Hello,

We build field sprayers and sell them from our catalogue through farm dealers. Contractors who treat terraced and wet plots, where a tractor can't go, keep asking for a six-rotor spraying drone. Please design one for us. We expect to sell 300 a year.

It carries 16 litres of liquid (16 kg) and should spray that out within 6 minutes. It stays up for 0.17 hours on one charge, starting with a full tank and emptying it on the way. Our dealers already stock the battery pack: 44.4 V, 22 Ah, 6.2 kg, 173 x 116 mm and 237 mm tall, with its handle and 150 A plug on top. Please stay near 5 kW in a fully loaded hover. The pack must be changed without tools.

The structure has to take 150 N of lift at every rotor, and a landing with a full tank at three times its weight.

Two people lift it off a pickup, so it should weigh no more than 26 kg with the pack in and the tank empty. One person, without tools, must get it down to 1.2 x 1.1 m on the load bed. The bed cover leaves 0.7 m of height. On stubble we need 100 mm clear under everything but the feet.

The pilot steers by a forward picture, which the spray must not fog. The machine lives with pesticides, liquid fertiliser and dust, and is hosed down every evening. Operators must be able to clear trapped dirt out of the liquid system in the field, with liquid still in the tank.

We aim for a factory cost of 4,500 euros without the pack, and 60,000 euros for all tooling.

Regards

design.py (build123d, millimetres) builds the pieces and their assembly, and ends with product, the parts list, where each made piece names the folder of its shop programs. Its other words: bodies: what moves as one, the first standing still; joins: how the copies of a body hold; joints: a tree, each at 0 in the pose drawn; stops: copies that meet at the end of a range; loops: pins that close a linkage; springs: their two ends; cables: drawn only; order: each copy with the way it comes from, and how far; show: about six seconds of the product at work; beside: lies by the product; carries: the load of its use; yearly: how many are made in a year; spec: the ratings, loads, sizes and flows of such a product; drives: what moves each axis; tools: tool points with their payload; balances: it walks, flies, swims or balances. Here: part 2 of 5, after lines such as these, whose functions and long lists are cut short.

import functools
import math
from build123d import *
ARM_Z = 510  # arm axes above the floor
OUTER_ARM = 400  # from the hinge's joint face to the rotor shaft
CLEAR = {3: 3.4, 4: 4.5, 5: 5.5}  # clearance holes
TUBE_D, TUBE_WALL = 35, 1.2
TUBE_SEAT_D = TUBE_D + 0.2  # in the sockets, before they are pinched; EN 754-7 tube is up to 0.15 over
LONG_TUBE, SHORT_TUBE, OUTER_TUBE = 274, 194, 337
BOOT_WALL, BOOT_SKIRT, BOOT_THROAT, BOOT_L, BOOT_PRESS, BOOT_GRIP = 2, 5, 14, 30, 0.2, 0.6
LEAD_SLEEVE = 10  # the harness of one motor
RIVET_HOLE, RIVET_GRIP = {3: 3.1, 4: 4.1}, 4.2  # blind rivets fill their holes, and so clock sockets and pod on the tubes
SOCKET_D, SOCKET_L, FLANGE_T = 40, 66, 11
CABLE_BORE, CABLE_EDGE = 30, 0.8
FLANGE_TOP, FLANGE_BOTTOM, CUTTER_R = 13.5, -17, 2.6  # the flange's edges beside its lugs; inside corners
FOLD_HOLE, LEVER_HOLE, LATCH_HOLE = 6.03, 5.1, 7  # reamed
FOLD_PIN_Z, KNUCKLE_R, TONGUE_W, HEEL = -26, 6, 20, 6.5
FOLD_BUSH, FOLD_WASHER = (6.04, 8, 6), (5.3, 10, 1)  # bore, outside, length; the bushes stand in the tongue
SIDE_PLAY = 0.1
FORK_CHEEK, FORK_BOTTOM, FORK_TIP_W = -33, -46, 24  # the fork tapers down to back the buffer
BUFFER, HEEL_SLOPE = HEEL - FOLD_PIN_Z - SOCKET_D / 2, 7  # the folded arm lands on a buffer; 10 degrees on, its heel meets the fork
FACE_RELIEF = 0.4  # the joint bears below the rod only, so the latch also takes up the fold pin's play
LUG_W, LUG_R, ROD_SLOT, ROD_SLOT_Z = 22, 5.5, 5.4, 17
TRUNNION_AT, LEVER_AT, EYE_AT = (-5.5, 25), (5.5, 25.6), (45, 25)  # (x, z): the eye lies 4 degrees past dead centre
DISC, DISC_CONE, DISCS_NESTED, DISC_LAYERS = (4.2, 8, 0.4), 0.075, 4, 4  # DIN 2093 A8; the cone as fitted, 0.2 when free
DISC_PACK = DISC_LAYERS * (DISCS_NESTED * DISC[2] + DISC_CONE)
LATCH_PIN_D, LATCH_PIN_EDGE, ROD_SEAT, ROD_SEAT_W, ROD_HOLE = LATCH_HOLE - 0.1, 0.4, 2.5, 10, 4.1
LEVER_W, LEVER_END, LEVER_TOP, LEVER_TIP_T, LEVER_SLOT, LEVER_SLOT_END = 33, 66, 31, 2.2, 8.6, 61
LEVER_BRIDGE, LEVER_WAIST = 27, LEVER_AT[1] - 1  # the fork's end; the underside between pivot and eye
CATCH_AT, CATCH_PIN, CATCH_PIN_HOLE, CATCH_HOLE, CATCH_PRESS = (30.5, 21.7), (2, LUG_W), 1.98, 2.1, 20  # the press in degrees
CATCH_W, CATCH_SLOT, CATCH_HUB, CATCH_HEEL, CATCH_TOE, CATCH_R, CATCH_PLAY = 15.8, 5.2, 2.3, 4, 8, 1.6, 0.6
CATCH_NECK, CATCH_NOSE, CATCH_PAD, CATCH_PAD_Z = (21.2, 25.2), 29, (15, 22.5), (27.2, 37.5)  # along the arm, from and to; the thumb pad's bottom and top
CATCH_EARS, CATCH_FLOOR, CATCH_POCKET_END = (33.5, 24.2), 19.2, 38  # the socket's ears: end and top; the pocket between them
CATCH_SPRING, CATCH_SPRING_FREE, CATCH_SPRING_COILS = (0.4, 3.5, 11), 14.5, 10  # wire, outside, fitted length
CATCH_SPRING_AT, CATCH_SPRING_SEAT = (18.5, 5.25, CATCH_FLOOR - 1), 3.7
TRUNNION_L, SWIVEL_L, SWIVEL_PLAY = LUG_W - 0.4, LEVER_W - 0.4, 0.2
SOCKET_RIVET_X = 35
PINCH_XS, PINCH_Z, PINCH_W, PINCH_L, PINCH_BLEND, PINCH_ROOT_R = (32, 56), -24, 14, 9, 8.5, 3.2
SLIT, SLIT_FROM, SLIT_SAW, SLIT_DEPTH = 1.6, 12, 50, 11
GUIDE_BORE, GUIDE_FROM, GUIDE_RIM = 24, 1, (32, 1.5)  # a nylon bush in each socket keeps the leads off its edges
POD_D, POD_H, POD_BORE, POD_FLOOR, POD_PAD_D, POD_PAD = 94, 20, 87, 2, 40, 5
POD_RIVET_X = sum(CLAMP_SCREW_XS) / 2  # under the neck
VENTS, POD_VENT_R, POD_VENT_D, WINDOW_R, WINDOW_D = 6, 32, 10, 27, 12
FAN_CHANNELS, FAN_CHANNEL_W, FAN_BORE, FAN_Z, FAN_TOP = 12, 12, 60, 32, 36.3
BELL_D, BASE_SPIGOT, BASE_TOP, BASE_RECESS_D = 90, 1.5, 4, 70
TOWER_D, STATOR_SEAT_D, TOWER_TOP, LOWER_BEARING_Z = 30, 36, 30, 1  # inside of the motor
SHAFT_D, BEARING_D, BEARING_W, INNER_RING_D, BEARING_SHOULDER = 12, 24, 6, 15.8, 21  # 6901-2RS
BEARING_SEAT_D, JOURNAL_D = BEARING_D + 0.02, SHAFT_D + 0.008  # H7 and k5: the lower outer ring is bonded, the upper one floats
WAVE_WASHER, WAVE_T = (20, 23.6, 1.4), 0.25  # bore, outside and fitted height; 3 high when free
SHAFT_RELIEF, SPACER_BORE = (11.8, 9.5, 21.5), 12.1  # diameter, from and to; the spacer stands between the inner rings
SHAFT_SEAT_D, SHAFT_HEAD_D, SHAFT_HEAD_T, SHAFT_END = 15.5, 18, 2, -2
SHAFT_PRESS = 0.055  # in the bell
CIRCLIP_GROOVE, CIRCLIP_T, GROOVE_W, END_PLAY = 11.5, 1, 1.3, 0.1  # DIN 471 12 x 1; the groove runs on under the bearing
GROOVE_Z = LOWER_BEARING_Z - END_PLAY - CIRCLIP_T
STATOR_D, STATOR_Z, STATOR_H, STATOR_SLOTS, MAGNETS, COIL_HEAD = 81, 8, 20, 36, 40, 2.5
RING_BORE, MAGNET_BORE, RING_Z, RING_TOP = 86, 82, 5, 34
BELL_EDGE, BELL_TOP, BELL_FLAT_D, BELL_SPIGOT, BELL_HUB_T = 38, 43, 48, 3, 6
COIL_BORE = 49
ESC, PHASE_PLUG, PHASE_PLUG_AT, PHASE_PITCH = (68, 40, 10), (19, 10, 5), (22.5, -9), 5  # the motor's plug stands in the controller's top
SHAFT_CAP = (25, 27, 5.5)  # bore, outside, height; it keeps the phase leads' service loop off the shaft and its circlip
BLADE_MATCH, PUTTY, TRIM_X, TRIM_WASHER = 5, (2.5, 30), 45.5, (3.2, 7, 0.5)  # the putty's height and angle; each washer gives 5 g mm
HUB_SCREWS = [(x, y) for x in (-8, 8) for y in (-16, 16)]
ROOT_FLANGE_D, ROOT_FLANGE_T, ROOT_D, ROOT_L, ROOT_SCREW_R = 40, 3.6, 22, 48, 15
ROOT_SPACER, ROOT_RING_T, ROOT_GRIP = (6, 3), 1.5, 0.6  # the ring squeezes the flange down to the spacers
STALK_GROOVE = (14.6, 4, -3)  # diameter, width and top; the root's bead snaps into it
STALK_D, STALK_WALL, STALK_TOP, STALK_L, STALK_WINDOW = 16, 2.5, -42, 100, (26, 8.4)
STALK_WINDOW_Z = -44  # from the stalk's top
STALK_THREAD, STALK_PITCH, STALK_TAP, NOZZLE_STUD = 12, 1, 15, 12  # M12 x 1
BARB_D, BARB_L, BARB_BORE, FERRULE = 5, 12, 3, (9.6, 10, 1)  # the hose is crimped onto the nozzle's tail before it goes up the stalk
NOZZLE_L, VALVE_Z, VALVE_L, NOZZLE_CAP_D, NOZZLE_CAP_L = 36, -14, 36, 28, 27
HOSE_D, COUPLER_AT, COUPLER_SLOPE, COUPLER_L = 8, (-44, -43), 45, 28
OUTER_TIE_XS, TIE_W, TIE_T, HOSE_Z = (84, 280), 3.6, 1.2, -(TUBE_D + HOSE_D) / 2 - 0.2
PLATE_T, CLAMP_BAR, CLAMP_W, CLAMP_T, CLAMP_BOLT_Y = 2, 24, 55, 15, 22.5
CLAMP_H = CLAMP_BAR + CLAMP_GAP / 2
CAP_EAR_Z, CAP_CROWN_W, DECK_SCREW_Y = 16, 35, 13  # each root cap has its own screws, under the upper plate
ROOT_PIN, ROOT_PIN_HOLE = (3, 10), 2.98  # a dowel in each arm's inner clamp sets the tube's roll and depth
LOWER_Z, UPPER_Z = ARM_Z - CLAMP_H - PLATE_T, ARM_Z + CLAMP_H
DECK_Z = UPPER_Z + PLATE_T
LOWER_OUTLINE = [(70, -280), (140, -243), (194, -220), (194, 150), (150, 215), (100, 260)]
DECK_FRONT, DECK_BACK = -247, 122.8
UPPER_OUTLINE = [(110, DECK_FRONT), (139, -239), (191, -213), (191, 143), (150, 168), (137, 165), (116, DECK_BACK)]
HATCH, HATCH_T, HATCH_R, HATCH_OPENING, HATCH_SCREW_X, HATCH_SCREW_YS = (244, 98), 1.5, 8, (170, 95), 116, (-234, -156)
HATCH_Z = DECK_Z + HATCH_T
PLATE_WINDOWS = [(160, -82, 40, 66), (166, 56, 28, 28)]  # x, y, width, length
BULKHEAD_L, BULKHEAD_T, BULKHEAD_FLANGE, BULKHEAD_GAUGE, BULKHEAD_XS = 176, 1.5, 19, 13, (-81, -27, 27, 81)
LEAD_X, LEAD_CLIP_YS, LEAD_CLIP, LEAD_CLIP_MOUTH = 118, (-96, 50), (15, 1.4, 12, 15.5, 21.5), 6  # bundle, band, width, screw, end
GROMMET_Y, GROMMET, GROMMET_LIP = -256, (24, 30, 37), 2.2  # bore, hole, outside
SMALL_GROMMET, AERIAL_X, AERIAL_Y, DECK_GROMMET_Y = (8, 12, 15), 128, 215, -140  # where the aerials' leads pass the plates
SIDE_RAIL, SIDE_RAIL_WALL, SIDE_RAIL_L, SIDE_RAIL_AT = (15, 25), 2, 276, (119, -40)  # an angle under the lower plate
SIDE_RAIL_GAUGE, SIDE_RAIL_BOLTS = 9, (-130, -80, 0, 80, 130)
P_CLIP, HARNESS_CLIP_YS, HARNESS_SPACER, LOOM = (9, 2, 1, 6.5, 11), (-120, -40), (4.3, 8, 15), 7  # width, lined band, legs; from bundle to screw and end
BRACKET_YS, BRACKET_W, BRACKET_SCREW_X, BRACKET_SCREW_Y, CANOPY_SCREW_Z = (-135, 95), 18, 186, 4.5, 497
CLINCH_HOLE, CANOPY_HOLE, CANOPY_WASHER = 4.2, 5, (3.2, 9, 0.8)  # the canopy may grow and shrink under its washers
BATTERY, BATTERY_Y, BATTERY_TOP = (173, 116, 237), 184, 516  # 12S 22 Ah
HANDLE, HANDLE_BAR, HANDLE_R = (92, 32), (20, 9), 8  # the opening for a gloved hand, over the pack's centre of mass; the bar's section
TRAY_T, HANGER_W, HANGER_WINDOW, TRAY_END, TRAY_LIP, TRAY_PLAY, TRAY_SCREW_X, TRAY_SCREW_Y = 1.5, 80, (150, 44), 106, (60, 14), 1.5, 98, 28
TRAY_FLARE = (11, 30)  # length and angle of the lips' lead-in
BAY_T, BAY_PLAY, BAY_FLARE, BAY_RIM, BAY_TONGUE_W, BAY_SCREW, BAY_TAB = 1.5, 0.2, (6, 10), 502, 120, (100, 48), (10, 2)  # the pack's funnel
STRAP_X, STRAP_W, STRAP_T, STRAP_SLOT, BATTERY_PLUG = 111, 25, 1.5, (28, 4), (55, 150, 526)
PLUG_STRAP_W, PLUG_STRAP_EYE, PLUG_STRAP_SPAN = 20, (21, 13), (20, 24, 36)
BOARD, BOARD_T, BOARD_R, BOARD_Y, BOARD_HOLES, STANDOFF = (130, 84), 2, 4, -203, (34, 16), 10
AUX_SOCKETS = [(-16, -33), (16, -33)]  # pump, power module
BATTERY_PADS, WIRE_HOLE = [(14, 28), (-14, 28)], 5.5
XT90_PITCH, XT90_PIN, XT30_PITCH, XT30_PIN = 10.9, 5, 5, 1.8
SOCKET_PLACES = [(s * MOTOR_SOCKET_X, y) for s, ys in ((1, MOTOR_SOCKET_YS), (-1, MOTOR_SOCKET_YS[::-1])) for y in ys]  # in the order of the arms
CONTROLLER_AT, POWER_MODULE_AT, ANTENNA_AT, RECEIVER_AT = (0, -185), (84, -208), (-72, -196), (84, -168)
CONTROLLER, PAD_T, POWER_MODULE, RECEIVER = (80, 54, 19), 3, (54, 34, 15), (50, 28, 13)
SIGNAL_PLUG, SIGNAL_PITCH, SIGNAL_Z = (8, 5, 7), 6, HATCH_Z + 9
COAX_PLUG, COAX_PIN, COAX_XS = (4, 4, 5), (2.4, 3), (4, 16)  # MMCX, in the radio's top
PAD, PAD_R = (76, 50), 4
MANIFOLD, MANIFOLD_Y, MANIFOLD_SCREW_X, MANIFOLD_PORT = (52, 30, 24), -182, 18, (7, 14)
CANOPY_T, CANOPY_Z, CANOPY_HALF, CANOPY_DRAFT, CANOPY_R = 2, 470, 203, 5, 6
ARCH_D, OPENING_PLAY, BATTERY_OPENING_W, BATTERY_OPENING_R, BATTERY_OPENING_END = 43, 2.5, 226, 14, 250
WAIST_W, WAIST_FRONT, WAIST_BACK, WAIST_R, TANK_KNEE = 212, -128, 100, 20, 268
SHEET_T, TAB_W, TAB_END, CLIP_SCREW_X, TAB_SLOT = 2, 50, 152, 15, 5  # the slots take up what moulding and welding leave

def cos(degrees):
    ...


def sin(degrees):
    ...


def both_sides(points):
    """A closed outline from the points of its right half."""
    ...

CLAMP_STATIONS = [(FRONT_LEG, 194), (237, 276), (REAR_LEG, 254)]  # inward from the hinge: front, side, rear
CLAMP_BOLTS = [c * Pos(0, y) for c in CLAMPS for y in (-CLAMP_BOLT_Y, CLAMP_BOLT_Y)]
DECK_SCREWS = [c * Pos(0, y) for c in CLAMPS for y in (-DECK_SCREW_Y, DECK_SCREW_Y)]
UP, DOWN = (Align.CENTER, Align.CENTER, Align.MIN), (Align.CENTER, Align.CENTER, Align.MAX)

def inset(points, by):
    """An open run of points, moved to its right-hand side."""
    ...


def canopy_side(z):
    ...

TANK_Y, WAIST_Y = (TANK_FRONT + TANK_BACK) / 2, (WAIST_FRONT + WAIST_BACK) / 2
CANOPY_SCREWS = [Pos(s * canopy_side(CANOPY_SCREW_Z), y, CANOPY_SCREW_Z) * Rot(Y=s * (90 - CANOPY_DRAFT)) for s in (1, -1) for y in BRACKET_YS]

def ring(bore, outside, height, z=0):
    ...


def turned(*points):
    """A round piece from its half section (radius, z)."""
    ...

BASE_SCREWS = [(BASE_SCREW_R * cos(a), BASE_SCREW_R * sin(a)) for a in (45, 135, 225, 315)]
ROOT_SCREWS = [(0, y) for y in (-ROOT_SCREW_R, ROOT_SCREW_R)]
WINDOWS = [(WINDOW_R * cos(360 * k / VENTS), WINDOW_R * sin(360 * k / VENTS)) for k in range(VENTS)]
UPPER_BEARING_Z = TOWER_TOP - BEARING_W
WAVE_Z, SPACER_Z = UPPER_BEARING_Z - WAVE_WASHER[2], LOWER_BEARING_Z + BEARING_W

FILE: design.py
BASE_OUTSIDE = [(POD_BORE / 2 - 0.35, -BASE_SPIGOT), (POD_BORE / 2 - 0.05, 0.3 - BASE_SPIGOT), (POD_BORE / 2 - 0.05, 0), (BELL_D / 2, 0),
                (BELL_D / 2, BASE_TOP), (STATOR_SEAT_D / 2, BASE_TOP),
                (STATOR_SEAT_D / 2, STATOR_Z), (TOWER_D / 2 - 0.02, STATOR_Z), (TOWER_D / 2 - 0.02, TOWER_TOP - 0.5), (TOWER_D / 2 - 0.52, TOWER_TOP)]
BASE_UPPER_BORE = [(BEARING_D / 2 + 0.3, TOWER_TOP), (BEARING_SEAT_D / 2, TOWER_TOP - 0.3), (BEARING_SEAT_D / 2, WAVE_Z), (BEARING_SHOULDER / 2, WAVE_Z)]
BASE_LOWER_BORE = [(BASE_RECESS_D / 2, -BASE_SPIGOT), (BASE_RECESS_D / 2, LOWER_BEARING_Z), (BEARING_D / 2 + 0.3, LOWER_BEARING_Z),
                   (BEARING_SEAT_D / 2, LOWER_BEARING_Z + 0.3),
                   (BEARING_SEAT_D / 2, LOWER_BEARING_Z + BEARING_W), (BEARING_SHOULDER / 2, LOWER_BEARING_Z + BEARING_W)]


def make_motor_base():
    with BuildPart() as base:
        add(turned(*BASE_OUTSIDE, *BASE_UPPER_BORE, *BASE_LOWER_BORE[::-1]))
        with Locations(*BASE_SCREWS):
            Cylinder(3 / 2, 4 * BASE_TOP, mode=Mode.SUBTRACT)  # M3
        with Locations(*WINDOWS):
            Cylinder(WINDOW_D / 2, 4 * BASE_TOP, mode=Mode.SUBTRACT)
    return base.part


BELL_BORE_MOUTH = [(SHAFT_SEAT_D / 2, BELL_TOP - 0.5), (SHAFT_SEAT_D / 2 + 0.5, BELL_TOP)]
BELL_TOP_FACE = [(BELL_FLAT_D / 2, BELL_TOP), (BELL_D / 2 - 1, BELL_EDGE + 0.3), (BELL_D / 2, BELL_EDGE - 0.7)]
BELL_SPIGOT_FACE = [(RING_BORE / 2 - 0.32, RING_TOP - BELL_SPIGOT), (RING_BORE / 2 - 0.02, RING_TOP - BELL_SPIGOT + 0.3),
                    (RING_BORE / 2 - 0.02, RING_TOP), (BELL_D / 2, RING_TOP)]
BELL_INSIDE = [(MAGNET_BORE / 2, RING_TOP - BELL_SPIGOT), (MAGNET_BORE / 2, FAN_Z), (FAN_BORE / 2, FAN_Z), (FAN_BORE / 2, BELL_TOP - BELL_HUB_T),
               (SHAFT_SEAT_D / 2, BELL_TOP - BELL_HUB_T)]


def make_bell():
    with BuildPart() as bell:
        add(turned(*BELL_BORE_MOUTH, *BELL_TOP_FACE, *BELL_SPIGOT_FACE[::-1], *BELL_INSIDE))
        with Locations(*[(x, y, BELL_TOP) for x, y in HUB_SCREWS]):
            Cylinder(3 / 2, 4 * BELL_HUB_T, mode=Mode.SUBTRACT)  # M3
        with BuildSketch(Plane.XY.offset(FAN_TOP)):
            with PolarLocations(FAN_BORE / 2 - FAN_CHANNEL_W / 2, FAN_CHANNELS):
                Rectangle(BELL_D / 2, FAN_CHANNEL_W, align=(Align.MIN, Align.CENTER))
        extrude(amount=-BELL_HUB_T, mode=Mode.SUBTRACT)
    return bell.part


SHAFT_PROFILE = [(SHAFT_D / 2 - 0.4, SHAFT_END), (JOURNAL_D / 2, SHAFT_END + 0.4), (JOURNAL_D / 2, TOWER_TOP), (SHAFT_SEAT_D / 2 - 0.3, TOWER_TOP),
                 ((SHAFT_SEAT_D + SHAFT_PRESS) / 2, TOWER_TOP + 1),
                 ((SHAFT_SEAT_D + SHAFT_PRESS) / 2, BELL_TOP), (SHAFT_HEAD_D / 2, BELL_TOP), (SHAFT_HEAD_D / 2, BELL_TOP + SHAFT_HEAD_T)]


def make_motor_shaft():
    with BuildPart() as shaft:
        add(turned((0, SHAFT_END), *SHAFT_PROFILE, (0, BELL_TOP + SHAFT_HEAD_T)))
        add(ring(CIRCLIP_GROOVE, SHAFT_HEAD_D, GROOVE_W, GROOVE_Z), mode=Mode.SUBTRACT)
        add(ring(SHAFT_RELIEF[0], SHAFT_HEAD_D, SHAFT_RELIEF[2] - SHAFT_RELIEF[1], SHAFT_RELIEF[1]), mode=Mode.SUBTRACT)
    return shaft.part


def make_bearing_spacer():
    return ring(SPACER_BORE, SHAFT_SEAT_D, UPPER_BEARING_Z - SPACER_Z)


def make_wave_washer():
    wave = (WAVE_WASHER[2] - WAVE_T) / 2
    with BuildPart() as washer:
        rims = [Edge.make_spline([(d / 2 * cos(a), d / 2 * sin(a), wave + wave * cos(3 * a)) for a in range(0, 360, 10)], periodic=True)
                for d in WAVE_WASHER[:2]]
        extrude(Face.make_surface_from_curves(*rims), amount=WAVE_T, dir=(0, 0, 1))
    return washer.part


def make_stator():
    with BuildPart() as stator:
        with BuildSketch(Plane.XY.offset(STATOR_Z)):
            Circle(STATOR_D / 2)
            with PolarLocations(STATOR_D / 2, STATOR_SLOTS):
                Rectangle(4, 2, mode=Mode.SUBTRACT)
            Circle(TOWER_D / 2, mode=Mode.SUBTRACT)
            with PolarLocations(TOWER_D / 2 + 5.5, VENTS):
                Circle(3.2, mode=Mode.SUBTRACT)
        extrude(amount=STATOR_H)
        add(ring(COIL_BORE, STATOR_D - 5, STATOR_H + 2 * COIL_HEAD, STATOR_Z - COIL_HEAD))  # the coils
    return stator.part


def make_magnet_ring():
    with BuildPart() as rotor:
        with BuildSketch(Plane.XY.offset(STATOR_Z)):
            with PolarLocations(MAGNET_BORE / 2, MAGNETS):
                Rectangle(3, 5, align=(Align.MIN, Align.CENTER))
        extrude(amount=STATOR_H)
        add(ring(RING_BORE, BELL_D, RING_TOP - RING_Z, RING_Z))
    return rotor.part


def make_balance_putty():
    """Inside the ring under the magnets, where spinning presses it on. Its place and length differ from bell to bell."""
    with BuildPart() as putty:
        with BuildSketch(Plane.XZ):
            with Locations((RING_BORE / 2, STATOR_Z)):
                Rectangle((RING_BORE - MAGNET_BORE) / 2, PUTTY[0], align=(Align.MAX, Align.MAX))
        revolve(axis=Axis.Z, revolution_arc=PUTTY[1])
    return putty.part


def make_shaft_cap():
    """z = 0 is its rim, under the motor base."""
    bore, outside, height = SHAFT_CAP
    return turned((bore / 2, 0), (outside / 2, 0), (outside / 2, 1 - height), (bore / 2, -height), (0, -height), (0, 1 - height), (bore / 2, 1 - height))


def make_circlip():
    with BuildPart() as clip:
        with BuildSketch():
            with Locations((0, 0.36)):
                Circle(CIRCLIP_GROOVE / 2 + 1.44)
            with Locations((-3.35, -6.6), (3.35, -6.6)):
                Circle(1.7)
                Circle(0.85, mode=Mode.SUBTRACT)
            Circle(CIRCLIP_GROOVE / 2, mode=Mode.SUBTRACT)
            Rectangle(3.3, SHAFT_D, align=(Align.CENTER, Align.MAX), mode=Mode.SUBTRACT)
        extrude(amount=CIRCLIP_T)
    return clip.part


def case(size, radius, align=UP, bevel=None):
    """A bought unit's housing."""
    with BuildPart() as unit:
        Box(*size, align=align)
        fillet(unit.edges().filter_by(Axis.Z), radius)
        chamfer(unit.faces().sort_by(Axis.Z)[-1].edges(), bevel or min(radius / 3, 1.5))
    return unit.part


def socketed(size, radius, plug_size, *mouths):
    """A bought unit with a keyed socket at each mouth."""
    width, height, length = plug_size
    with BuildPart() as unit:
        add(case(size, radius))
        with BuildSketch(*[Plane(mouth) for mouth in mouths]):
            add(keyed(width - 2, height - 2))
        extrude(amount=-length / 2, mode=Mode.SUBTRACT)
    return unit.part


def make_speed_controller():
    return socketed(ESC, 12, (*PHASE_PLUG[:2], ESC[2] + 4), Pos(*PHASE_PLUG_AT, ESC[2]))


def make_phase_plug():
    """Its three leads leave sideways; z = 0 lies on the controller."""
    with BuildPart() as shell:
        add(case(PHASE_PLUG, 1.5))
        extrude(keyed(PHASE_PLUG[0] - 1.96, PHASE_PLUG[1] - 1.96), amount=-ESC[2] / 2 - 1.5)
    return shell.part


# ---------------------------------------------------------------- arm hinge and tubes


def socket_section(ears=False):
    """The barrel seen along the arm, with the rib of its pinch lugs, and on top that of the safety catch's ears."""
    with BuildSketch() as section:
        Circle(SOCKET_D / 2)
        Rectangle(PINCH_W, PINCH_L / 2 - PINCH_Z, align=(Align.CENTER, Align.MAX))
        fillet([v for v in section.vertices() if abs(abs(v.X) - PINCH_W / 2) < 0.01 and v.Y > PINCH_Z], PINCH_BLEND)
        if ears:
            Rectangle(LUG_W, CATCH_EARS[1], align=(Align.CENTER, Align.MIN))
            fillet([v for v in section.vertices() if abs(abs(v.X) - LUG_W / 2) < 0.01 and 0 < v.Y < SOCKET_D / 2], PINCH_BLEND)
    return section.sketch


def catch_pocket():
    with BuildSketch() as pocket:
        with Locations((FLANGE_T, 0)):
            RectangleRounded(CATCH_POCKET_END - FLANGE_T, CATCH_W + 2 * SIDE_PLAY, CUTTER_R, align=(Align.MIN, Align.CENTER))
    return pocket.sketch


def flange_section(outer):
    """The flange seen along the arm, with the latch lugs above and the tongue or the fork below."""
    with BuildSketch() as section:
        foot = [(SOCKET_D / 2, FLANGE_BOTTOM)] if outer else [(FORK_TIP_W / 2, FORK_BOTTOM), (SOCKET_D / 2, FORK_CHEEK)]
        Polygon(*both_sides([*foot, (SOCKET_D / 2, FLANGE_TOP)]), align=None)
        Rectangle(TONGUE_W, HEEL - FOLD_PIN_Z, align=(Align.CENTER, Align.MAX))
        Rectangle(LUG_W, LEVER_AT[1] + LUG_R, align=(Align.CENTER, Align.MIN))
        fillet([v for v in section.vertices() if round(v.Y, 2) in (FLANGE_TOP, FLANGE_BOTTOM)], CUTTER_R)
        with Locations((0, ROD_SLOT_Z + 2 + SOCKET_D / 2)):
            SlotOverall(SOCKET_D, ROD_SLOT, rotation=90, mode=Mode.SUBTRACT)
    return section.sketch


def flange_side(outer):
    """The flange seen from the side."""
    s, lug = (1, LEVER_AT) if outer else (-1, TRUNNION_AT)
    with BuildSketch() as side:
        with Locations((s * FLANGE_T / 2, lug[1])):
            Rectangle(FLANGE_T, lug[1] - FORK_BOTTOM, align=(Align.CENTER, Align.MAX))
            Circle(LUG_R)
        if outer:
            with Locations((FACE_RELIEF, FLANGE_TOP)):
                Rectangle(FLANGE_T, SOCKET_D, align=(Align.MAX, Align.MIN), mode=Mode.SUBTRACT)
            with Locations(Pos(0, FOLD_PIN_Z) * Rot(Z=HEEL_SLOPE) * Pos(0, -KNUCKLE_R)):
                Rectangle(SOCKET_D, SOCKET_D, align=(Align.CENTER, Align.MAX), mode=Mode.SUBTRACT)
        with Locations((0, FOLD_PIN_Z)):
            Circle(KNUCKLE_R)
    return side.sketch


def socket(outer):
    s = 1 if outer else -1
    with BuildPart() as piece:
        extrude(Plane.XZ * flange_side(outer), amount=SOCKET_D / 2, both=True)
        extrude(Plane.YZ * flange_section(outer), amount=FLANGE_T, both=True, mode=Mode.INTERSECT)
        extrude(Plane.YZ.offset(s * FLANGE_T) * socket_section(), amount=SOCKET_L - FLANGE_T, dir=(s, 0, 0))
        if outer:
            extrude(Plane.YZ.offset(FLANGE_T) * socket_section(ears=True), amount=CATCH_EARS[0] - FLANGE_T, dir=(1, 0, 0))
        with BuildSketch(Plane.XZ):  # two pinch lugs are left of the rib
            with Locations((s * (FLANGE_T + SOCKET_L), -SOCKET_D / 2)):
                Rectangle(2 * SOCKET_L, SOCKET_D, align=(Align.CENTER, Align.MAX))
            add(pinch_lugs(s), mode=Mode.SUBTRACT)
        extrude(amount=SOCKET_D, both=True, mode=Mode.SUBTRACT)
        with Locations(Rot(Y=s * 90)):
            Cylinder(CABLE_BORE / 2, 2 * SOCKET_L, mode=Mode.SUBTRACT)
            Cone(CABLE_BORE / 2 + CABLE_EDGE, CABLE_BORE / 2, CABLE_EDGE, align=UP, mode=Mode.SUBTRACT)
            with Locations((0, 0, FLANGE_T)):
                add(turned((0, 0), (TUBE_SEAT_D / 2, 0), (TUBE_SEAT_D / 2, SOCKET_L - FLANGE_T - 0.5), (TUBE_SEAT_D / 2 + 0.5, SOCKET_L - FLANGE_T),
                           (0, SOCKET_L - FLANGE_T)), mode=Mode.SUBTRACT)
        with BuildSketch(Plane.XZ):  # the slit, run out by the saw
            with Locations((s * (SLIT_FROM + SLIT_SAW / 2 + SOCKET_L / 2), -SLIT_DEPTH - SLIT_SAW / 2)):
                SlotCenterToCenter(SOCKET_L, SLIT_SAW)
        extrude(amount=SLIT / 2, both=True, mode=Mode.SUBTRACT)
        if not outer:  # the fork; its floor stops the buffer
            with Locations((-HEEL, 0, -CABLE_BORE / 4)):
                Box(3 * HEEL, TONGUE_W + 2 * SIDE_PLAY, SOCKET_D, align=(Align.MIN, Align.CENTER, Align.MAX), mode=Mode.SUBTRACT)
        with BuildSketch(Plane.XZ):
            with Locations((0, FOLD_PIN_Z)):
                Circle(FOLD_BUSH[1] / 2 if outer else FOLD_HOLE / 2)
            with Locations(LEVER_AT if outer else TRUNNION_AT):
                Circle(4 / 2 if outer else LATCH_HOLE / 2)  # M4 for the lever's shoulder screws
            with Locations((s * SOCKET_RIVET_X, 0)):
                Circle(RIVET_HOLE[4] / 2)
            with Locations(*[(s * x, PINCH_Z) for x in PINCH_XS]):
                Circle(3 / 2)  # M3 in the far lug
        extrude(amount=SOCKET_D, both=True, mode=Mode.SUBTRACT)
        with Locations(*[Pos(s * x, 0, PINCH_Z) * Rot(X=90) for x in PINCH_XS]):
            Cylinder(CLEAR[3] / 2, SOCKET_D, align=UP, mode=Mode.SUBTRACT)
        with Locations(*[Pos(s * x, -PINCH_W / 2, PINCH_Z) * Rot(X=90) for x in PINCH_XS]):
            Cylinder(3, SOCKET_D, align=UP, mode=Mode.SUBTRACT)  # spot faces
        if outer:  # the safety catch's pocket, spring seat and pin hole
            extrude(Pos(0, 0, CATCH_FLOOR) * catch_pocket(), amount=SOCKET_D, mode=Mode.SUBTRACT)
            with Locations(CATCH_SPRING_AT):
                Cylinder(CATCH_SPRING_SEAT / 2, SOCKET_D, align=UP, mode=Mode.SUBTRACT)
            with Locations((CATCH_AT[0], 0, CATCH_AT[1])):
                Cylinder(CATCH_PIN_HOLE / 2, SOCKET_D, rotation=(90, 0, 0), mode=Mode.SUBTRACT)
    return piece.part


def pinch_lugs(s):
    with BuildSketch() as lugs:
        Rectangle(4 * SOCKET_L, SOCKET_D)
        with Locations(*[(s * x, PINCH_Z + PINCH_L / 2) for x in PINCH_XS]):
            SlotCenterToCenter(PINCH_L, PINCH_L, rotation=90)
        Rectangle(2 * FLANGE_T, 2 * SOCKET_L)
        fillet([v for v in lugs.vertices() if abs(v.Y + SOCKET_D / 2) < 0.01 and 0 < s * v.X < SOCKET_L], PINCH_ROOT_R)
    return lugs.sketch


def make_inner_socket():
    return socket(outer=False)


def make_outer_socket():
    return socket(outer=True)


def buffer_section():
    with BuildSketch() as section:
        Rectangle(BUFFER, BUFFER, align=(Align.MIN, Align.MAX))
        chamfer(section.vertices().sort_by_distance((0, 0))[0], PINCH_ROOT_R)
    return section.sketch


def make_fold_buffer():
    """The origin lies in the corner between flange and barrel."""
    with BuildPart() as block:
        extrude(Plane.XZ * buffer_section(), amount=PINCH_W / 2, both=True)
    return block.part


def make_lead_guide():
    """z = 0 lies on the joint face."""
    with BuildPart() as bush:
        add([ring(GUIDE_BORE, CABLE_BORE + 0.04, FLANGE_T - GUIDE_FROM, GUIDE_FROM), ring(GUIDE_BORE, *GUIDE_RIM, FLANGE_T)])
        fillet([e for e in bush.edges().filter_by(GeomType.CIRCLE) if abs(e.radius - GUIDE_BORE / 2) < 0.01], 2.5)
    return bush.part


def lever_side():
    with BuildSketch() as side:
        with BuildLine():
            Polyline((LEVER_AT[0], LEVER_TOP), (LEVER_END, LEVER_TOP), (LEVER_END, LEVER_TOP - LEVER_TIP_T),
                     (EYE_AT[0] + 11, LEVER_TOP - LEVER_TIP_T), (EYE_AT[0] + 3, SOCKET_D / 2), (EYE_AT[0] - 3, SOCKET_D / 2),
                     (EYE_AT[0] - 10, LEVER_WAIST), (LEVER_AT[0] + 12, LEVER_WAIST), (LEVER_AT[0], 2 * LEVER_AT[1] - LEVER_TOP))
            ThreePointArc((LEVER_AT[0], LEVER_TOP), (LEVER_AT[0] - LEVER_TOP + LEVER_AT[1], LEVER_AT[1]), (LEVER_AT[0], 2 * LEVER_AT[1] - LEVER_TOP))
        make_face()
        fillet([v for v in side.vertices() if SOCKET_D / 2 + 1 < v.Y < LEVER_TOP - 1 and LEVER_AT[0] + 1 < v.X < LEVER_END - 1], 6.5)
        fillet(side.vertices().group_by(Axis.X)[-1], 0.8)
    return side.sketch


def lever_fork():
    """What is cut out of the lever, seen from above."""
    with BuildSketch() as fork:
        with Locations((LEVER_BRIDGE, 0)):
            RectangleRounded(LEVER_BRIDGE + 2 * CUTTER_R + 2, LUG_W + 2 * SIDE_PLAY, CUTTER_R, align=(Align.MAX, Align.CENTER))
        with Locations((LEVER_SLOT_END / 2, 0)):
            SlotOverall(LEVER_SLOT_END, LEVER_SLOT)
    return fork.sketch


def make_latch_lever():
    with BuildPart() as lever:
        extrude(Plane.XZ * lever_side(), amount=LEVER_W / 2, both=True)
        extrude(lever_fork(), amount=LEVER_TOP, mode=Mode.SUBTRACT)
        with BuildSketch(Plane.XZ):
            with Locations(LEVER_AT):
                Circle(LEVER_HOLE / 2)
            with Locations(EYE_AT):
                Circle(LATCH_HOLE / 2)
        extrude(amount=LEVER_W, both=True, mode=Mode.SUBTRACT)
    return lever.part


def latch_pin(length):
    with BuildPart() as pin:
        Cylinder(LATCH_PIN_D / 2, length)
        chamfer(pin.edges().filter_by(GeomType.CIRCLE), LATCH_PIN_EDGE)
    return pin.part


def make_trunnion():
    with BuildPart() as pin:
        add(latch_pin(TRUNNION_L))
        Cylinder(4 / 2, 2 * LATCH_PIN_D, rotation=(0, 90, 0), mode=Mode.SUBTRACT)  # M4 for the pull rod
        Cylinder(3 / 2, TRUNNION_L, align=UP, mode=Mode.SUBTRACT)  # M3 for the set screw
    return pin.part


def make_swivel():
    with BuildPart() as pin:
        add(latch_pin(SWIVEL_L))
        with Locations((ROD_SEAT, 0)):  # the flat under the disc springs
            Box(LATCH_PIN_D, LATCH_PIN_D, ROD_SEAT_W, align=(Align.MIN, Align.CENTER, Align.CENTER), mode=Mode.SUBTRACT)
        Cylinder(ROD_HOLE / 2, 2 * LATCH_PIN_D, rotation=(0, 90, 0), mode=Mode.SUBTRACT)
    return pin.part


def make_disc_springs():
    """The pack as fitted; nested discs are drawn as one."""
    bore, outside, layer = DISC[0] / 2, DISC[1] / 2, DISC_PACK / DISC_LAYERS
    with BuildPart() as pack:
        with BuildSketch(Plane.XZ):
            Polygon((bore, 0), (outside, 0), (outside, DISC_PACK), (bore, DISC_PACK), align=None)
            for k in range(DISC_LAYERS + 1):  # the gaps open outward and inward in turn
                mouth, root = (bore, outside - 0.2) if k % 2 else (outside, bore + 0.2)
                Polygon((root, k * layer), (mouth, k * layer - DISC_CONE), (mouth, k * layer + DISC_CONE), align=None, mode=Mode.SUBTRACT)
        revolve(axis=Axis.Z)
    return pack.part


CATCH_SLOT_Z, CATCH_SPRING_TOP = CATCH_FLOOR + 2, CATCH_SPRING_AT[2] + CATCH_SPRING[2]


def catch_side():
    """The heel stands on the pocket's floor; pressed back, the toe lands there."""
    (x, z), (back, throat), jaw = CATCH_AT, CATCH_NECK, LEVER_TOP + CATCH_PLAY
    toe = Vector(x, z) + Vector(-CATCH_TOE, CATCH_FLOOR - z).rotate(Axis.Z, -CATCH_PRESS)
    hollows = [(throat, z + CATCH_HUB), (throat, jaw), (back, CATCH_PAD_Z[0])]
    with BuildSketch() as side:
        Polygon((x + CATCH_HEEL, CATCH_FLOOR), (x + CATCH_HEEL, CATCH_SLOT_Z), (x + 1, z + CATCH_HUB), *hollows[:2], (CATCH_NOSE, jaw),
                (CATCH_NOSE, jaw + 0.8), *[(along_, CATCH_PAD_Z[1]) for along_ in CATCH_PAD[::-1]], (CATCH_PAD[0], CATCH_PAD_Z[0]), hollows[2],
                (back, z + CATCH_HUB), (toe.X, toe.Y), (x, z - CATCH_HUB), align=None)
        fillet([side.vertices().sort_by_distance(corner)[0] for corner in hollows], CATCH_R)
        fillet(side.vertices().group_by(Axis.Y)[-1], CATCH_R)
    return side.sketch


def make_safety_catch():
    """Its two cheeks straddle the pull rod, and are joined under it."""
    with BuildPart() as catch:
        extrude(Plane.XZ * catch_side(), amount=CATCH_W / 2, both=True)
        with Locations((CATCH_AT[0], 0, CATCH_SLOT_Z)):
            Box(SOCKET_D, CATCH_SLOT, SOCKET_D, align=UP, mode=Mode.SUBTRACT)
        with Locations((CATCH_AT[0], 0, CATCH_AT[1])):
            Cylinder(CATCH_HOLE / 2, SOCKET_D, rotation=(90, 0, 0), mode=Mode.SUBTRACT)
        with Locations((*CATCH_SPRING_AT[:2], CATCH_SPRING_TOP)):
            Cylinder(CATCH_SPRING_SEAT / 2, CATCH_SPRING[2], align=DOWN, mode=Mode.SUBTRACT)
    return catch.part


def make_catch_spring():
    wire, outside, fitted = CATCH_SPRING
    return ring(outside - 2 * wire, outside, fitted)


def make_tube_boot():
    """z = 0 lies on the tube's end; it is threaded onto the harness before the plug is soldered on."""
    skirt, grip, flange = (TUBE_D + BOOT_PRESS) / 2 - TUBE_WALL, (LEAD_SLEEVE - BOOT_GRIP) / 2, (TUBE_D - 0.4) / 2
    return turned((skirt, 0), (flange, 0), (flange, BOOT_WALL), (skirt - BOOT_WALL, BOOT_WALL), (skirt - BOOT_WALL, 1 - BOOT_SKIRT), (grip, -BOOT_THROAT),
                  (grip, -BOOT_L), (grip + BOOT_WALL, -BOOT_L), (grip + BOOT_WALL, -BOOT_THROAT - 1), (skirt - 0.5, -BOOT_SKIRT - 0.5), (skirt, 0.5 - BOOT_SKIRT))


# along each tube, the holes in its top (1) or bottom (-1): for the root dowels of the front, the side and the rear arm, and the pod's rivet
FRONT_TUBE_HOLES, INNER_TUBE_HOLES = [[(inner - FLANGE_T, -1) for _, inner in arms] for arms in (CLAMP_STATIONS[:1], CLAMP_STATIONS[1:])]
OUTER_TUBE_HOLES = [(OUTER_ARM + POD_RIVET_X - FLANGE_T, -1)]


def arm_tube(length, pin_holes):
    """x = 0 is the end in the hinge."""
    with BuildPart() as tube:
        with BuildSketch(Plane.YZ):
            Circle(TUBE_D / 2)
            Circle(TUBE_D / 2 - TUBE_WALL, mode=Mode.SUBTRACT)
        extrude(amount=length)
        with Locations((SOCKET_RIVET_X - FLANGE_T, 0)):
            Cylinder(RIVET_HOLE[4] / 2, 2 * TUBE_D, rotation=(90, 0, 0), mode=Mode.SUBTRACT)
        with Locations(*[(x, 0, s * TUBE_D / 2) for x, s in pin_holes]):
            Cylinder(RIVET_HOLE[3] / 2, TUBE_D, mode=Mode.SUBTRACT)
    return tube.part


def make_front_inner_tube():
    return arm_tube(SHORT_TUBE, FRONT_TUBE_HOLES)


def make_inner_tube():
    return arm_tube(LONG_TUBE, INNER_TUBE_HOLES)


def make_outer_tube():
    return arm_tube(OUTER_TUBE, OUTER_TUBE_HOLES)


def clamp_half():
    with BuildPart() as half:
        with BuildSketch(Plane.YZ):
            with Locations((0, CLAMP_H)):
                Rectangle(CLAMP_W, CLAMP_BAR, align=(Align.CENTER, Align.MAX))
            Circle(TUBE_D / 2, mode=Mode.SUBTRACT)
        extrude(amount=CLAMP_T / 2, both=True)
    return half.part


def make_root_clamp():
    """The lower half; its holes take the cap's screws from one end and the lower plate's from the other."""
    with BuildPart() as clamp:
        add(clamp_half())
        with Locations((0, -CLAMP_BOLT_Y), (0, CLAMP_BOLT_Y)):
            Cylinder(5 / 2, 4 * CLAMP_H, mode=Mode.SUBTRACT)  # M5
        Cylinder(ROOT_PIN_HOLE / 2, 4 * CLAMP_H, mode=Mode.SUBTRACT)
    return clamp.part

def make_root_cap():
    with BuildPart() as cap:
        add(clamp_half())
        with Locations(*[(0, s * (CAP_CROWN_W + CLAMP_W) / 2, CAP_EAR_Z) for s in (-1, 1)]):
            Box(2 * CLAMP_T, CLAMP_W, CLAMP_H, align=UP, mode=Mode.SUBTRACT)
        with Locations((0, -CLAMP_BOLT_Y), (0, CLAMP_BOLT_Y)):
            Cylinder(CLEAR[5] / 2, 4 * CLAMP_H, mode=Mode.SUBTRACT)
        with Locations((0, -DECK_SCREW_Y), (0, DECK_SCREW_Y)):
            Cylinder(5 / 2, 4 * CLAMP_H, mode=Mode.SUBTRACT)  # M5
    return cap.part


# ---------------------------------------------------------------- nozzles and plumbing


def make_stalk_root():
    """z = 0 lies under the pod."""
    with BuildPart() as root:
        seat, bore = STALK_TOP + POD_H, (STALK_D - ROOT_GRIP) / 2
        bead, top, low = STALK_GROOVE[0] / 2, seat + STALK_GROOVE[2] - 0.3, seat + STALK_GROOVE[2] - STALK_GROOVE[1] + 0.3
        with BuildSketch(Plane.XZ) as section:
            Polygon((STALK_D / 2 - 3, 0), (ROOT_FLANGE_D / 2, 0), (ROOT_FLANGE_D / 2, -ROOT_FLANGE_T), (ROOT_D / 2, -ROOT_FLANGE_T),
                    (ROOT_D / 2 - 0.6, -ROOT_L), (bore, -ROOT_L), (bore, low), (bead, low + 1), (bead, top), (bore, top), (bore, seat),
                    (STALK_D / 2 - 3.3, seat), align=None)
            fillet(section.vertices().sort_by_distance((ROOT_D / 2, -ROOT_L))[0], 1.5)
        revolve(axis=Axis.Z)
        with Locations(*ROOT_SCREWS):
            Cylinder(ROOT_SPACER[0] / 2, 2 * ROOT_FLANGE_T, mode=Mode.SUBTRACT)
    return root.part


def make_root_ring():
    with BuildPart() as plate:
        with BuildSketch():
            Circle(ROOT_FLANGE_D / 2)
            Circle(ROOT_D / 2 + 0.3, mode=Mode.SUBTRACT)
            with Locations(*ROOT_SCREWS):
                Circle(CLEAR[3] / 2, mode=Mode.SUBTRACT)
        extrude(amount=ROOT_RING_T)
    return plate.part


def make_stalk():
    with BuildPart() as stalk:
        add(ring(STALK_D - 2 * STALK_WALL, STALK_D, STALK_L, -STALK_L))
        add(ring(STALK_GROOVE[0], 2 * STALK_D, -STALK_GROOVE[1], STALK_GROOVE[2]), mode=Mode.SUBTRACT)
        with BuildSketch(Plane((0, 0, STALK_WINDOW_Z), x_dir=(0, 0, 1), z_dir=(-1, 0, 0))):  # the hose goes in here
            SlotOverall(*STALK_WINDOW)
        extrude(amount=STALK_D, mode=Mode.SUBTRACT)
        with Locations((0, 0, -STALK_L)):
            Cylinder(STALK_THREAD / 2, STALK_TAP, align=UP, mode=Mode.SUBTRACT)
    return stalk.part


def make_nozzle_body():
    """z = 0 is the stalk's lower end; the anti-drip valve points to +x."""
    with BuildPart() as body:
        add(turned((0, NOZZLE_STUD), (STALK_THREAD / 2 - 0.6, NOZZLE_STUD), (STALK_THREAD / 2, NOZZLE_STUD - 0.6), (STALK_THREAD / 2, 0), (11, 0),
                   (11, -6), (9, -7), (9, -NOZZLE_L - 12), (0, -NOZZLE_L - 12)))
        with Locations(Pos(0, 0, VALVE_Z) * Rot(Y=90)):
            add(turned((0, 0), (8, 0), (8, 12), (12, 12), (12, 24), (8, 26), (7.5, VALVE_L), (0, VALVE_L)))
        with Locations((0, 0, NOZZLE_STUD)):  # its hose tail
            Cylinder(BARB_D / 2, BARB_L / 3, align=UP)
            with Locations((0, 0, BARB_L / 3), (0, 0, 2 * BARB_L / 3)):
                Cone(BARB_D / 2 + 0.4, BARB_D / 2 - 0.2, BARB_L / 3, align=UP)
        Cylinder(BARB_BORE / 2, 4 * NOZZLE_L, mode=Mode.SUBTRACT)
    return body.part


def make_hose_ferrule():
    """Drawn crimped; its floor grips the root of the nozzle's tail."""
    outside, length, floor = FERRULE
    return turned((BARB_D / 2, 0), (outside / 2, 0), (outside / 2, length), (HOSE_D / 2, length), (HOSE_D / 2, floor), (BARB_D / 2, floor))


def make_nozzle_cap():
    with BuildPart() as cap:
        add(turned((9, 0), (NOZZLE_CAP_D / 2 - 2, 0), (NOZZLE_CAP_D / 2 - 2, -14), (8, -19), (6.5, -NOZZLE_CAP_L), (0.75, -NOZZLE_CAP_L),
                   (2.5, -12), (9, -12)))
        with PolarLocations(NOZZLE_CAP_D / 2 - 2, 8):
            Cylinder(2, 13, align=DOWN)
    return cap.part


def make_coupler():
    r, half = HOSE_D / 2, COUPLER_L / 2 - 3
    return turned((r, -half), (r + 3, -half), (r + 3, -4), (r + 2, -3), (r + 2, 3), (r + 3, 4), (r + 3, half), (r, half))


def make_release_collar():
    return ring(HOSE_D, HOSE_D + 6, 3)


def make_cable_tie():
    """Round the arm and the hose under it."""
    radius, low = TUBE_D / 2, HOSE_Z
    with BuildPart() as tie:
        for grow, mode in ((TIE_T, Mode.ADD), (0, Mode.SUBTRACT)):
            big, small = radius + grow, HOSE_D / 2 + 0.2 + grow
            lean = math.degrees(math.asin((big - small) / -low))
            with BuildSketch(Plane.YZ):
                Circle(big)
                with Locations((0, low)):
                    Circle(small)
                Polygon(*both_sides([(small * cos(lean), low - small * sin(lean)), (big * cos(lean), -big * sin(lean))]), align=None)
            extrude(amount=TIE_W / 2, both=True, mode=mode)
        with Locations((0, 0, low - HOSE_D / 2 - 0.6)):
            Box(6, 6, 4.5, align=DOWN)
    return tie.part


# ---------------------------------------------------------------- centre frame

RAIL_BOLT_X = SIDE_RAIL_AT[0] + SIDE_RAIL_GAUGE
RAIL_BOLTS = [(s * RAIL_BOLT_X, SIDE_RAIL_AT[1] + y) for s in (1, -1) for y in SIDE_RAIL_BOLTS]
TRAY_SCREWS = [(s * TRAY_SCREW_X, BATTERY_Y + y) for s in (1, -1) for y in (-TRAY_SCREW_Y, TRAY_SCREW_Y)]
BRACKET_SCREWS = [(s * BRACKET_SCREW_X, y + v) for s in (1, -1) for y in BRACKET_YS for v in (-BRACKET_SCREW_Y, BRACKET_SCREW_Y)]
STANDOFFS = [(s * BOARD_HOLES[0], BOARD_Y + t * BOARD_HOLES[1]) for s in (1, -1) for t in (1, -1)]
MANIFOLD_SCREWS = [(s * MANIFOLD_SCREW_X, MANIFOLD_Y) for s in (1, -1)]
LEAD_CLIP_SCREWS = [(LEAD_X + LEAD_CLIP[3], y) for y in LEAD_CLIP_YS]
HARNESS_BOLTS, LOOM_BOLTS = [(s * RAIL_BOLT_X, y) for s in (1, -1) for y in HARNESS_CLIP_YS], [(-RAIL_BOLT_X, y) for y in LEAD_CLIP_YS]
HARNESS_X, LOOM_X = [RAIL_BOLT_X - P_CLIP[3] - d / 2 for d in (LEAD_SLEEVE, LOOM)]
HARNESS_SEATS = [LOWER_Z + PLATE_T, LOWER_Z + PLATE_T + P_CLIP[2] + HARNESS_SPACER[2]]  # rear arm, side arm
HATCH_SCREWS = [(s * HATCH_SCREW_X, y) for s in (1, -1) for y in HATCH_SCREW_YS]
DECK_GROMMETS, REAR_GROMMETS = [[(s * AERIAL_X, y) for s in (1, -1)] for y in (DECK_GROMMET_Y, AERIAL_Y)]
TRAY_Z = BATTERY_TOP - BATTERY[2]
TRAY_X = BATTERY[0] / 2 + TRAY_PLAY
BAY = (2 * TRAY_X, BATTERY[1] + 2 * TRAY_PLAY)
BAY_SCREWS = [(s * BAY_SCREW[0], BATTERY_Y + t * BAY_SCREW[1]) for s in (1, -1) for t in (1, -1)]
BULKHEADS = [Pos(0, WAIST_Y, ARM_Z) * Rot(Z=a) * Pos(0, (WAIST_BACK - WAIST_FRONT) / 2 + OPENING_PLAY + 0.5) for a in (180, 0)]
BULKHEAD_HOLES = [turn * Pos(x, s * BULKHEAD_GAUGE, CLAMP_H) for turn, s in ((Rot(X=180), -1), (Location(), 1)) for x in BULKHEAD_XS]


def in_plan(places):
    return [(place.position.X, place.position.Y) for place in places]


def centre_plate(outline, more_holes):
    with BuildSketch() as plate:
        Polygon(*both_sides(outline), align=None)
        fillet(plate.vertices(), 8)
        with Locations((0, WAIST_Y)):
            RectangleRounded(WAIST_W + 2 * OPENING_PLAY, WAIST_BACK - WAIST_FRONT + 2 * OPENING_PLAY, WAIST_R, mode=Mode.SUBTRACT)
        for x, y, width, length in PLATE_WINDOWS:
            with Locations((x, y), (-x, y)):
                RectangleRounded(width, length, 10, mode=Mode.SUBTRACT)
        for d, places in [(CLEAR[3], in_plan(b * Pos(x, BULKHEAD_GAUGE) for b in BULKHEADS for x in BULKHEAD_XS)), *more_holes]:
            with Locations(*places):
                Circle(d / 2, mode=Mode.SUBTRACT)
    return plate.sketch


def make_lower_plate():
    with BuildPart() as plate:
        with BuildSketch():
            add(centre_plate(LOWER_OUTLINE, [(CLEAR[5], in_plan(CLAMP_BOLTS)), (CLEAR[4], RAIL_BOLTS + TRAY_SCREWS),
                                             (CLEAR[3], BRACKET_SCREWS + STANDOFFS + MANIFOLD_SCREWS + BAY_SCREWS),
                                             (GROMMET[1], [(0, GROMMET_Y)]), (SMALL_GROMMET[1], REAR_GROMMETS)]))
            with Locations((0, BATTERY_Y)):
                RectangleRounded(*[side + 2 * (BAY_T + BAY_PLAY) for side in BAY], 6, mode=Mode.SUBTRACT)
                with Locations((-STRAP_X, 0), (STRAP_X, 0)):
                    SlotCenterToCenter(STRAP_SLOT[0] - 2, STRAP_SLOT[1], rotation=90, mode=Mode.SUBTRACT)
        extrude(amount=PLATE_T)
    return plate.part


def make_upper_plate():
    with BuildPart() as plate:
        with BuildSketch() as plan:
            add(centre_plate(UPPER_OUTLINE, [(CLEAR[5], in_plan(DECK_SCREWS) + LEAD_CLIP_SCREWS), (CLEAR[4], LOOM_BOLTS),
                                             (CLINCH_HOLE, HATCH_SCREWS), (SMALL_GROMMET[1], DECK_GROMMETS)]))
            with Locations((0, DECK_FRONT)):
                RectangleRounded(HATCH_OPENING[0], 2 * HATCH_OPENING[1], HATCH_R, mode=Mode.SUBTRACT)
            fillet([v for v in plan.vertices() if abs(abs(v.X) - HATCH_OPENING[0] / 2) + abs(v.Y - DECK_FRONT) < 0.01], HATCH_R)
        extrude(amount=PLATE_T)
    return plate.part


def make_hatch():
    with BuildPart() as hatch:
        with BuildSketch():
            with Locations((0, DECK_FRONT)):
                RectangleRounded(*HATCH, HATCH_R, align=(Align.CENTER, Align.MIN))
            with Locations(*HATCH_SCREWS):
                Circle(CLEAR[3] / 2, mode=Mode.SUBTRACT)
        extrude(amount=HATCH_T)
    return hatch.part


BULKHEAD_LINE = [(y, s * (CLAMP_H - BULKHEAD_T / 2)) for s in (-1, 1) for y in (BULKHEAD_T / 2, BULKHEAD_FLANGE)[::s]]


def make_bulkhead():
    """y = 0 is the web's face toward the tank."""
    with BuildPart() as channel:
        extrude(Plane.YZ * bent(BULKHEAD_LINE, BULKHEAD_T), amount=BULKHEAD_L / 2, both=True)
        add(holes(CLINCH_HOLE, *BULKHEAD_HOLES), mode=Mode.SUBTRACT)
    return channel.part


def make_side_rail():
    with BuildPart() as rail:
        with BuildSketch(Plane.XZ):
            Rectangle(SIDE_RAIL[0], SIDE_RAIL_WALL, align=(Align.MIN, Align.MIN))
            Rectangle(SIDE_RAIL_WALL, SIDE_RAIL[1], align=(Align.MIN, Align.MIN))
        extrude(amount=SIDE_RAIL_L / 2, both=True)
        add(holes(CLEAR[4], *[(SIDE_RAIL_GAUGE, y) for y in SIDE_RAIL_BOLTS]), mode=Mode.SUBTRACT)
    return rail.part


def bent(line, t, radius=1):
    """The section of a sheet whose middle follows the line, bent to an inside radius of so many thicknesses."""
    right, left = inset(line, t / 2), inset(line, -t / 2)
    with BuildSketch() as section:
        Polygon(*right, *left[::-1], align=None)
        for k in range(1, len(line) - 1):
            turns_left = (Vector(line[k]) - Vector(line[k - 1])).cross(Vector(line[k + 1]) - Vector(line[k])).Z > 0
            for corner, outside in ((right[k], turns_left), (left[k], not turns_left)):
                fillet(section.vertices().sort_by_distance(corner)[0], (radius + outside) * t)
    return section.sketch


def holes(d, *places):
    """Cutters for holes through sheet, each along its place's z."""
    with BuildPart() as cutters:
        with Locations(*places):
            Cylinder(d / 2, 4 * SHEET_T)
    return cutters.part


BRACKET_Z = LOWER_Z + PLATE_T + SHEET_T / 2
BRACKET_LINE = [(BRACKET_SCREW_X - 6, BRACKET_Z),
                *[(canopy_side(z) - (CANOPY_T + SHEET_T / 2) / cos(CANOPY_DRAFT), z) for z in (BRACKET_Z, CANOPY_SCREW_Z + 6)]]
BRACKET_HOLES = [*[Pos(BRACKET_SCREW_X, s * BRACKET_SCREW_Y, BRACKET_Z) for s in (-1, 1)],
                 Pos(0, -BRACKET_YS[0]) * CANOPY_SCREWS[0] * Pos(0, 0, -CANOPY_T - SHEET_T / 2)]


def make_canopy_bracket():
    with BuildPart() as bracket:
        extrude(Plane.XZ * bent(BRACKET_LINE, SHEET_T), amount=BRACKET_W / 2, both=True)
        add([holes(CLEAR[3], *BRACKET_HOLES[:2]), holes(CLINCH_HOLE, BRACKET_HOLES[2])], mode=Mode.SUBTRACT)
    return bracket.part


HANGER_LINE = [(TRAY_END, TRAY_Z + TRAY_T / 2), (TRAY_X + TRAY_T / 2, TRAY_Z + TRAY_T / 2), (TRAY_X + TRAY_T / 2, LOWER_Z - TRAY_T / 2),
               (TRAY_END, LOWER_Z - TRAY_T / 2)]


def make_battery_hanger():
    with BuildPart() as hanger:
        extrude(Plane.XZ * bent(HANGER_LINE, TRAY_T), amount=HANGER_W / 2, both=True)
        add(holes(CLEAR[4], *[(TRAY_SCREW_X, s * TRAY_SCREW_Y, z) for s in (-1, 1) for z in (TRAY_Z, LOWER_Z)]), mode=Mode.SUBTRACT)
        with BuildSketch(Plane((TRAY_X, 0, (TRAY_Z + LOWER_Z) / 2), x_dir=(0, 0, 1), z_dir=(1, 0, 0))):
            SlotOverall(*HANGER_WINDOW)
        extrude(amount=2 * TRAY_T, both=True, mode=Mode.SUBTRACT)
    return hanger.part


TRAY_SIDE = [((BAY[1] + TRAY_T) / 2 + out, z) for out, z in
             ((0, -TRAY_T / 2), (0, TRAY_LIP[1]), (TRAY_FLARE[0] * sin(TRAY_FLARE[1]), TRAY_LIP[1] + TRAY_FLARE[0] * cos(TRAY_FLARE[1])))]
TRAY_LINE = [*[(-y, z) for y, z in TRAY_SIDE[::-1]], *TRAY_SIDE]
TRAY_FLOOR = (2 * TRAY_END, BATTERY[1] - 8)


def make_battery_tray():
    with BuildPart() as tray:
        extrude(Plane.YZ * bent(TRAY_LINE, TRAY_T), amount=TRAY_LIP[0] / 2, both=True)
        with BuildSketch():
            RectangleRounded(*TRAY_FLOOR, 8)
        extrude(amount=-TRAY_T)
        add(holes(CLEAR[4], *[(x, y - BATTERY_Y) for x, y in TRAY_SCREWS]), mode=Mode.SUBTRACT)
    return tray.part


def make_bay_collar():
    """It lines the plates' edges, and funnels the pack in; z = 0 is the lower plate's underside."""
    (out, rise), rim, deck = BAY_FLARE, BAY_RIM - LOWER_Z, DECK_Z - LOWER_Z + 2
    with BuildPart() as collar:
        with BuildSketch(Plane.XY.offset(PLATE_T)):
            with Locations((0, -BAY_SCREW[1]), (0, BAY_SCREW[1])):
                SlotCenterToCenter(2 * BAY_SCREW[0], BAY_TAB[0])
        extrude(amount=BAY_TAB[1])
        for wall, mode in ((BAY_T, Mode.ADD), (0, Mode.SUBTRACT)):
            for z, flare in ((0, 0), (rim - rise, 0), (rim, out)):
                with BuildSketch(Plane.XY.offset(z)):
                    with Locations((0, flare / 2)):
                        RectangleRounded(BAY[0] + 2 * (wall + flare), BAY[1] + 2 * wall + flare, 5 + wall)
            loft(ruled=True, mode=mode)
        front = -(BAY[1] + BAY_T) / 2  # its front wall rises past the upper plate
        extrude(Plane.YZ * bent([(front, rim - rise), (front, deck), (front - out, deck + rise)], BAY_T), amount=BAY_TONGUE_W / 2, both=True)
        add(holes(CLEAR[3], *[(x, y - BATTERY_Y, PLATE_T) for x, y in BAY_SCREWS]), mode=Mode.SUBTRACT)
    return collar.part


def make_battery():
    with BuildPart() as pack:
        add(case(BATTERY, 6))
        with Locations((BATTERY_PLUG[0], BATTERY_PLUG[1] - BATTERY_Y, BATTERY[2])):  # its socket
            Box(20, 36, 2 * (BATTERY_PLUG[2] - BATTERY_TOP) - 2, align=(Align.MAX, Align.CENTER, Align.MIN))
            with Locations((0, 0, BATTERY_PLUG[2] - BATTERY_TOP)):
                Box(24, 28, 10, mode=Mode.SUBTRACT)
        with BuildSketch(Plane.YZ):  # its handle, under which the strap passes
            with Locations((0, BATTERY[2])):
                for grow, mode in ((HANDLE_BAR[1], Mode.ADD), (0, Mode.SUBTRACT)):
                    RectangleRounded(HANDLE[0] + 2 * grow, 2 * (HANDLE[1] + grow), HANDLE_R + grow, mode=mode)
        extrude(amount=HANDLE_BAR[0] / 2, both=True)
        fillet([e for e in pack.edges() if abs(abs(e.center().X) - HANDLE_BAR[0] / 2) < 0.01 and e.center().Z > BATTERY[2] + 1], HANDLE_BAR[1] / 3)
    return pack.part


def make_battery_strap():
    """Round pack and tray, threaded through two slots of the lower plate."""
    side = [(TRAY_END, TRAY_Z - TRAY_T), (STRAP_X - STRAP_T / 2, LOWER_Z), (STRAP_X - STRAP_T / 2, LOWER_Z + 2 * PLATE_T), (BATTERY[0] / 2, BATTERY_TOP)]
    with BuildPart() as strap:
        with BuildSketch(Plane.XZ):
            inside = Polygon(*both_sides(side), align=None)
            offset(amount=STRAP_T)
            add(inside, mode=Mode.SUBTRACT)
        extrude(amount=STRAP_W / 2, both=True)
    return strap.part


def make_plug_strap():
    """Behind the battery plug and round the front leg of the pack's handle, drawn shut; the plug's leads pass through its eye."""
    (x, y, z), (socket_l, plug_l, across) = BATTERY_PLUG, PLUG_STRAP_SPAN
    leg_x, leg_back, middle = HANDLE_BAR[0] / 2, BATTERY_Y - HANDLE[0] / 2, z + 1
    with BuildPart() as strap:
        with BuildSketch(Plane.XY.offset(middle - PLUG_STRAP_W / 2)):
            inside = Polygon((-leg_x, leg_back - HANDLE_BAR[1]), (leg_x, leg_back - HANDLE_BAR[1]), (x + plug_l, y - across / 2),
                             (x + plug_l, y + across / 2), (x - socket_l, y + across / 2), (-leg_x, leg_back), align=None)
            offset(amount=STRAP_T)
            add(inside, mode=Mode.SUBTRACT)
        extrude(amount=PLUG_STRAP_W)
        with BuildSketch(Plane((x + plug_l, y, middle), x_dir=(0, 1, 0), z_dir=(1, 0, 0))):
            RectangleRounded(*PLUG_STRAP_EYE, 3)
        extrude(amount=2 * STRAP_T, both=True, mode=Mode.SUBTRACT)
    return strap.part


def make_power_board():
    with BuildPart() as board:
        with BuildSketch():
            RectangleRounded(*BOARD, BOARD_R)
            with GridLocations(2 * BOARD_HOLES[0], 2 * BOARD_HOLES[1], 2, 2):
                Circle(3.2 / 2, mode=Mode.SUBTRACT)
            with Locations(*BATTERY_PADS):
                Circle(WIRE_HOLE / 2, mode=Mode.SUBTRACT)
            with Locations(*[(x + s * XT90_PITCH / 2, y) for x, y in SOCKET_PLACES for s in (-1, 1)]):
                Circle(XT90_PIN / 2, mode=Mode.SUBTRACT)
            with Locations(*[(x + s * XT30_PITCH / 2, y) for x, y in AUX_SOCKETS for s in (-1, 1)]):
                Circle(XT30_PIN / 2, mode=Mode.SUBTRACT)
        extrude(amount=BOARD_T)
    return board.part


def keyed(width, height):
    """The outline of a plug, whose cut corners key it."""
    with BuildSketch() as outline:
        Rectangle(width, height)
        chamfer(outline.vertices().group_by(Axis.X)[0], height / 4)
    return outline.sketch


def plug_socket(width, height, length):
    """z = 0 is the mouth."""
    with BuildPart() as shell:
        Box(width, height, length, align=DOWN)
        extrude(keyed(width - 2, height - 2), amount=-length / 2, mode=Mode.SUBTRACT)
    return shell.part


def plug(width, height, length, hood=None):
    """For a socket of that size; a hood turns its leads aside, to +x."""
    with BuildPart() as shell:
        extrude(keyed(width, height), amount=hood or length)
        extrude(keyed(width - 1.96, height - 1.96), amount=0.5 - length / 2)
    return shell.part


def make_coax_plug():
    """Its lead leaves sideways; z = 0 lies on the radio."""
    with BuildPart() as shell:
        add(case(COAX_PLUG, 1))
        Cylinder(COAX_PIN[0] / 2 + 0.02, COAX_PIN[1] - 0.5, align=DOWN)
    return shell.part


def make_battery_plug():
    with BuildPart() as shell:
        add(case((32, 16, 24), 3))
        Box(28.04, 10.04, 11.5, align=DOWN)
    return shell.part


def make_damping_pad():
    with BuildPart() as pad:
        with BuildSketch():
            RectangleRounded(*PAD, PAD_R)
        extrude(amount=PAD_T)
    return pad.part


# The flight controller's sockets, in its own frame: twelve in front, then power module, radio and antenna
PORT_Z = SIGNAL_Z - HATCH_Z - PAD_T
FRONT_PORTS = [Location(Plane((SIGNAL_PITCH * (k - 5.5), -CONTROLLER[1] / 2, PORT_Z), x_dir=(0, 0, 1), z_dir=(0, -1, 0))) for k in range(12)]
SIDE_PORTS = [Location(Plane((s * CONTROLLER[0] / 2, y - CONTROLLER_AT[1], PORT_Z), x_dir=(0, 1, 0), z_dir=(s, 0, 0)))
              for s, y in ((1, POWER_MODULE_AT[1] + 8), (1, RECEIVER_AT[1]), (-1, ANTENNA_AT[1]))]
# The radio's: its supply and the camera; the two aerials
RADIO_PORTS = [Location(Plane((RECEIVER[0] / 2, 0, RECEIVER[2] / 2), x_dir=(0, 1, 0), z_dir=(1, 0, 0))), Pos(-RECEIVER[0] / 4, 0, RECEIVER[2])]
COAX_PORTS = [Pos(x, 0, RECEIVER[2]) * Rot(Z=a) for x, a in zip(COAX_XS[::-1], (0, 90))]
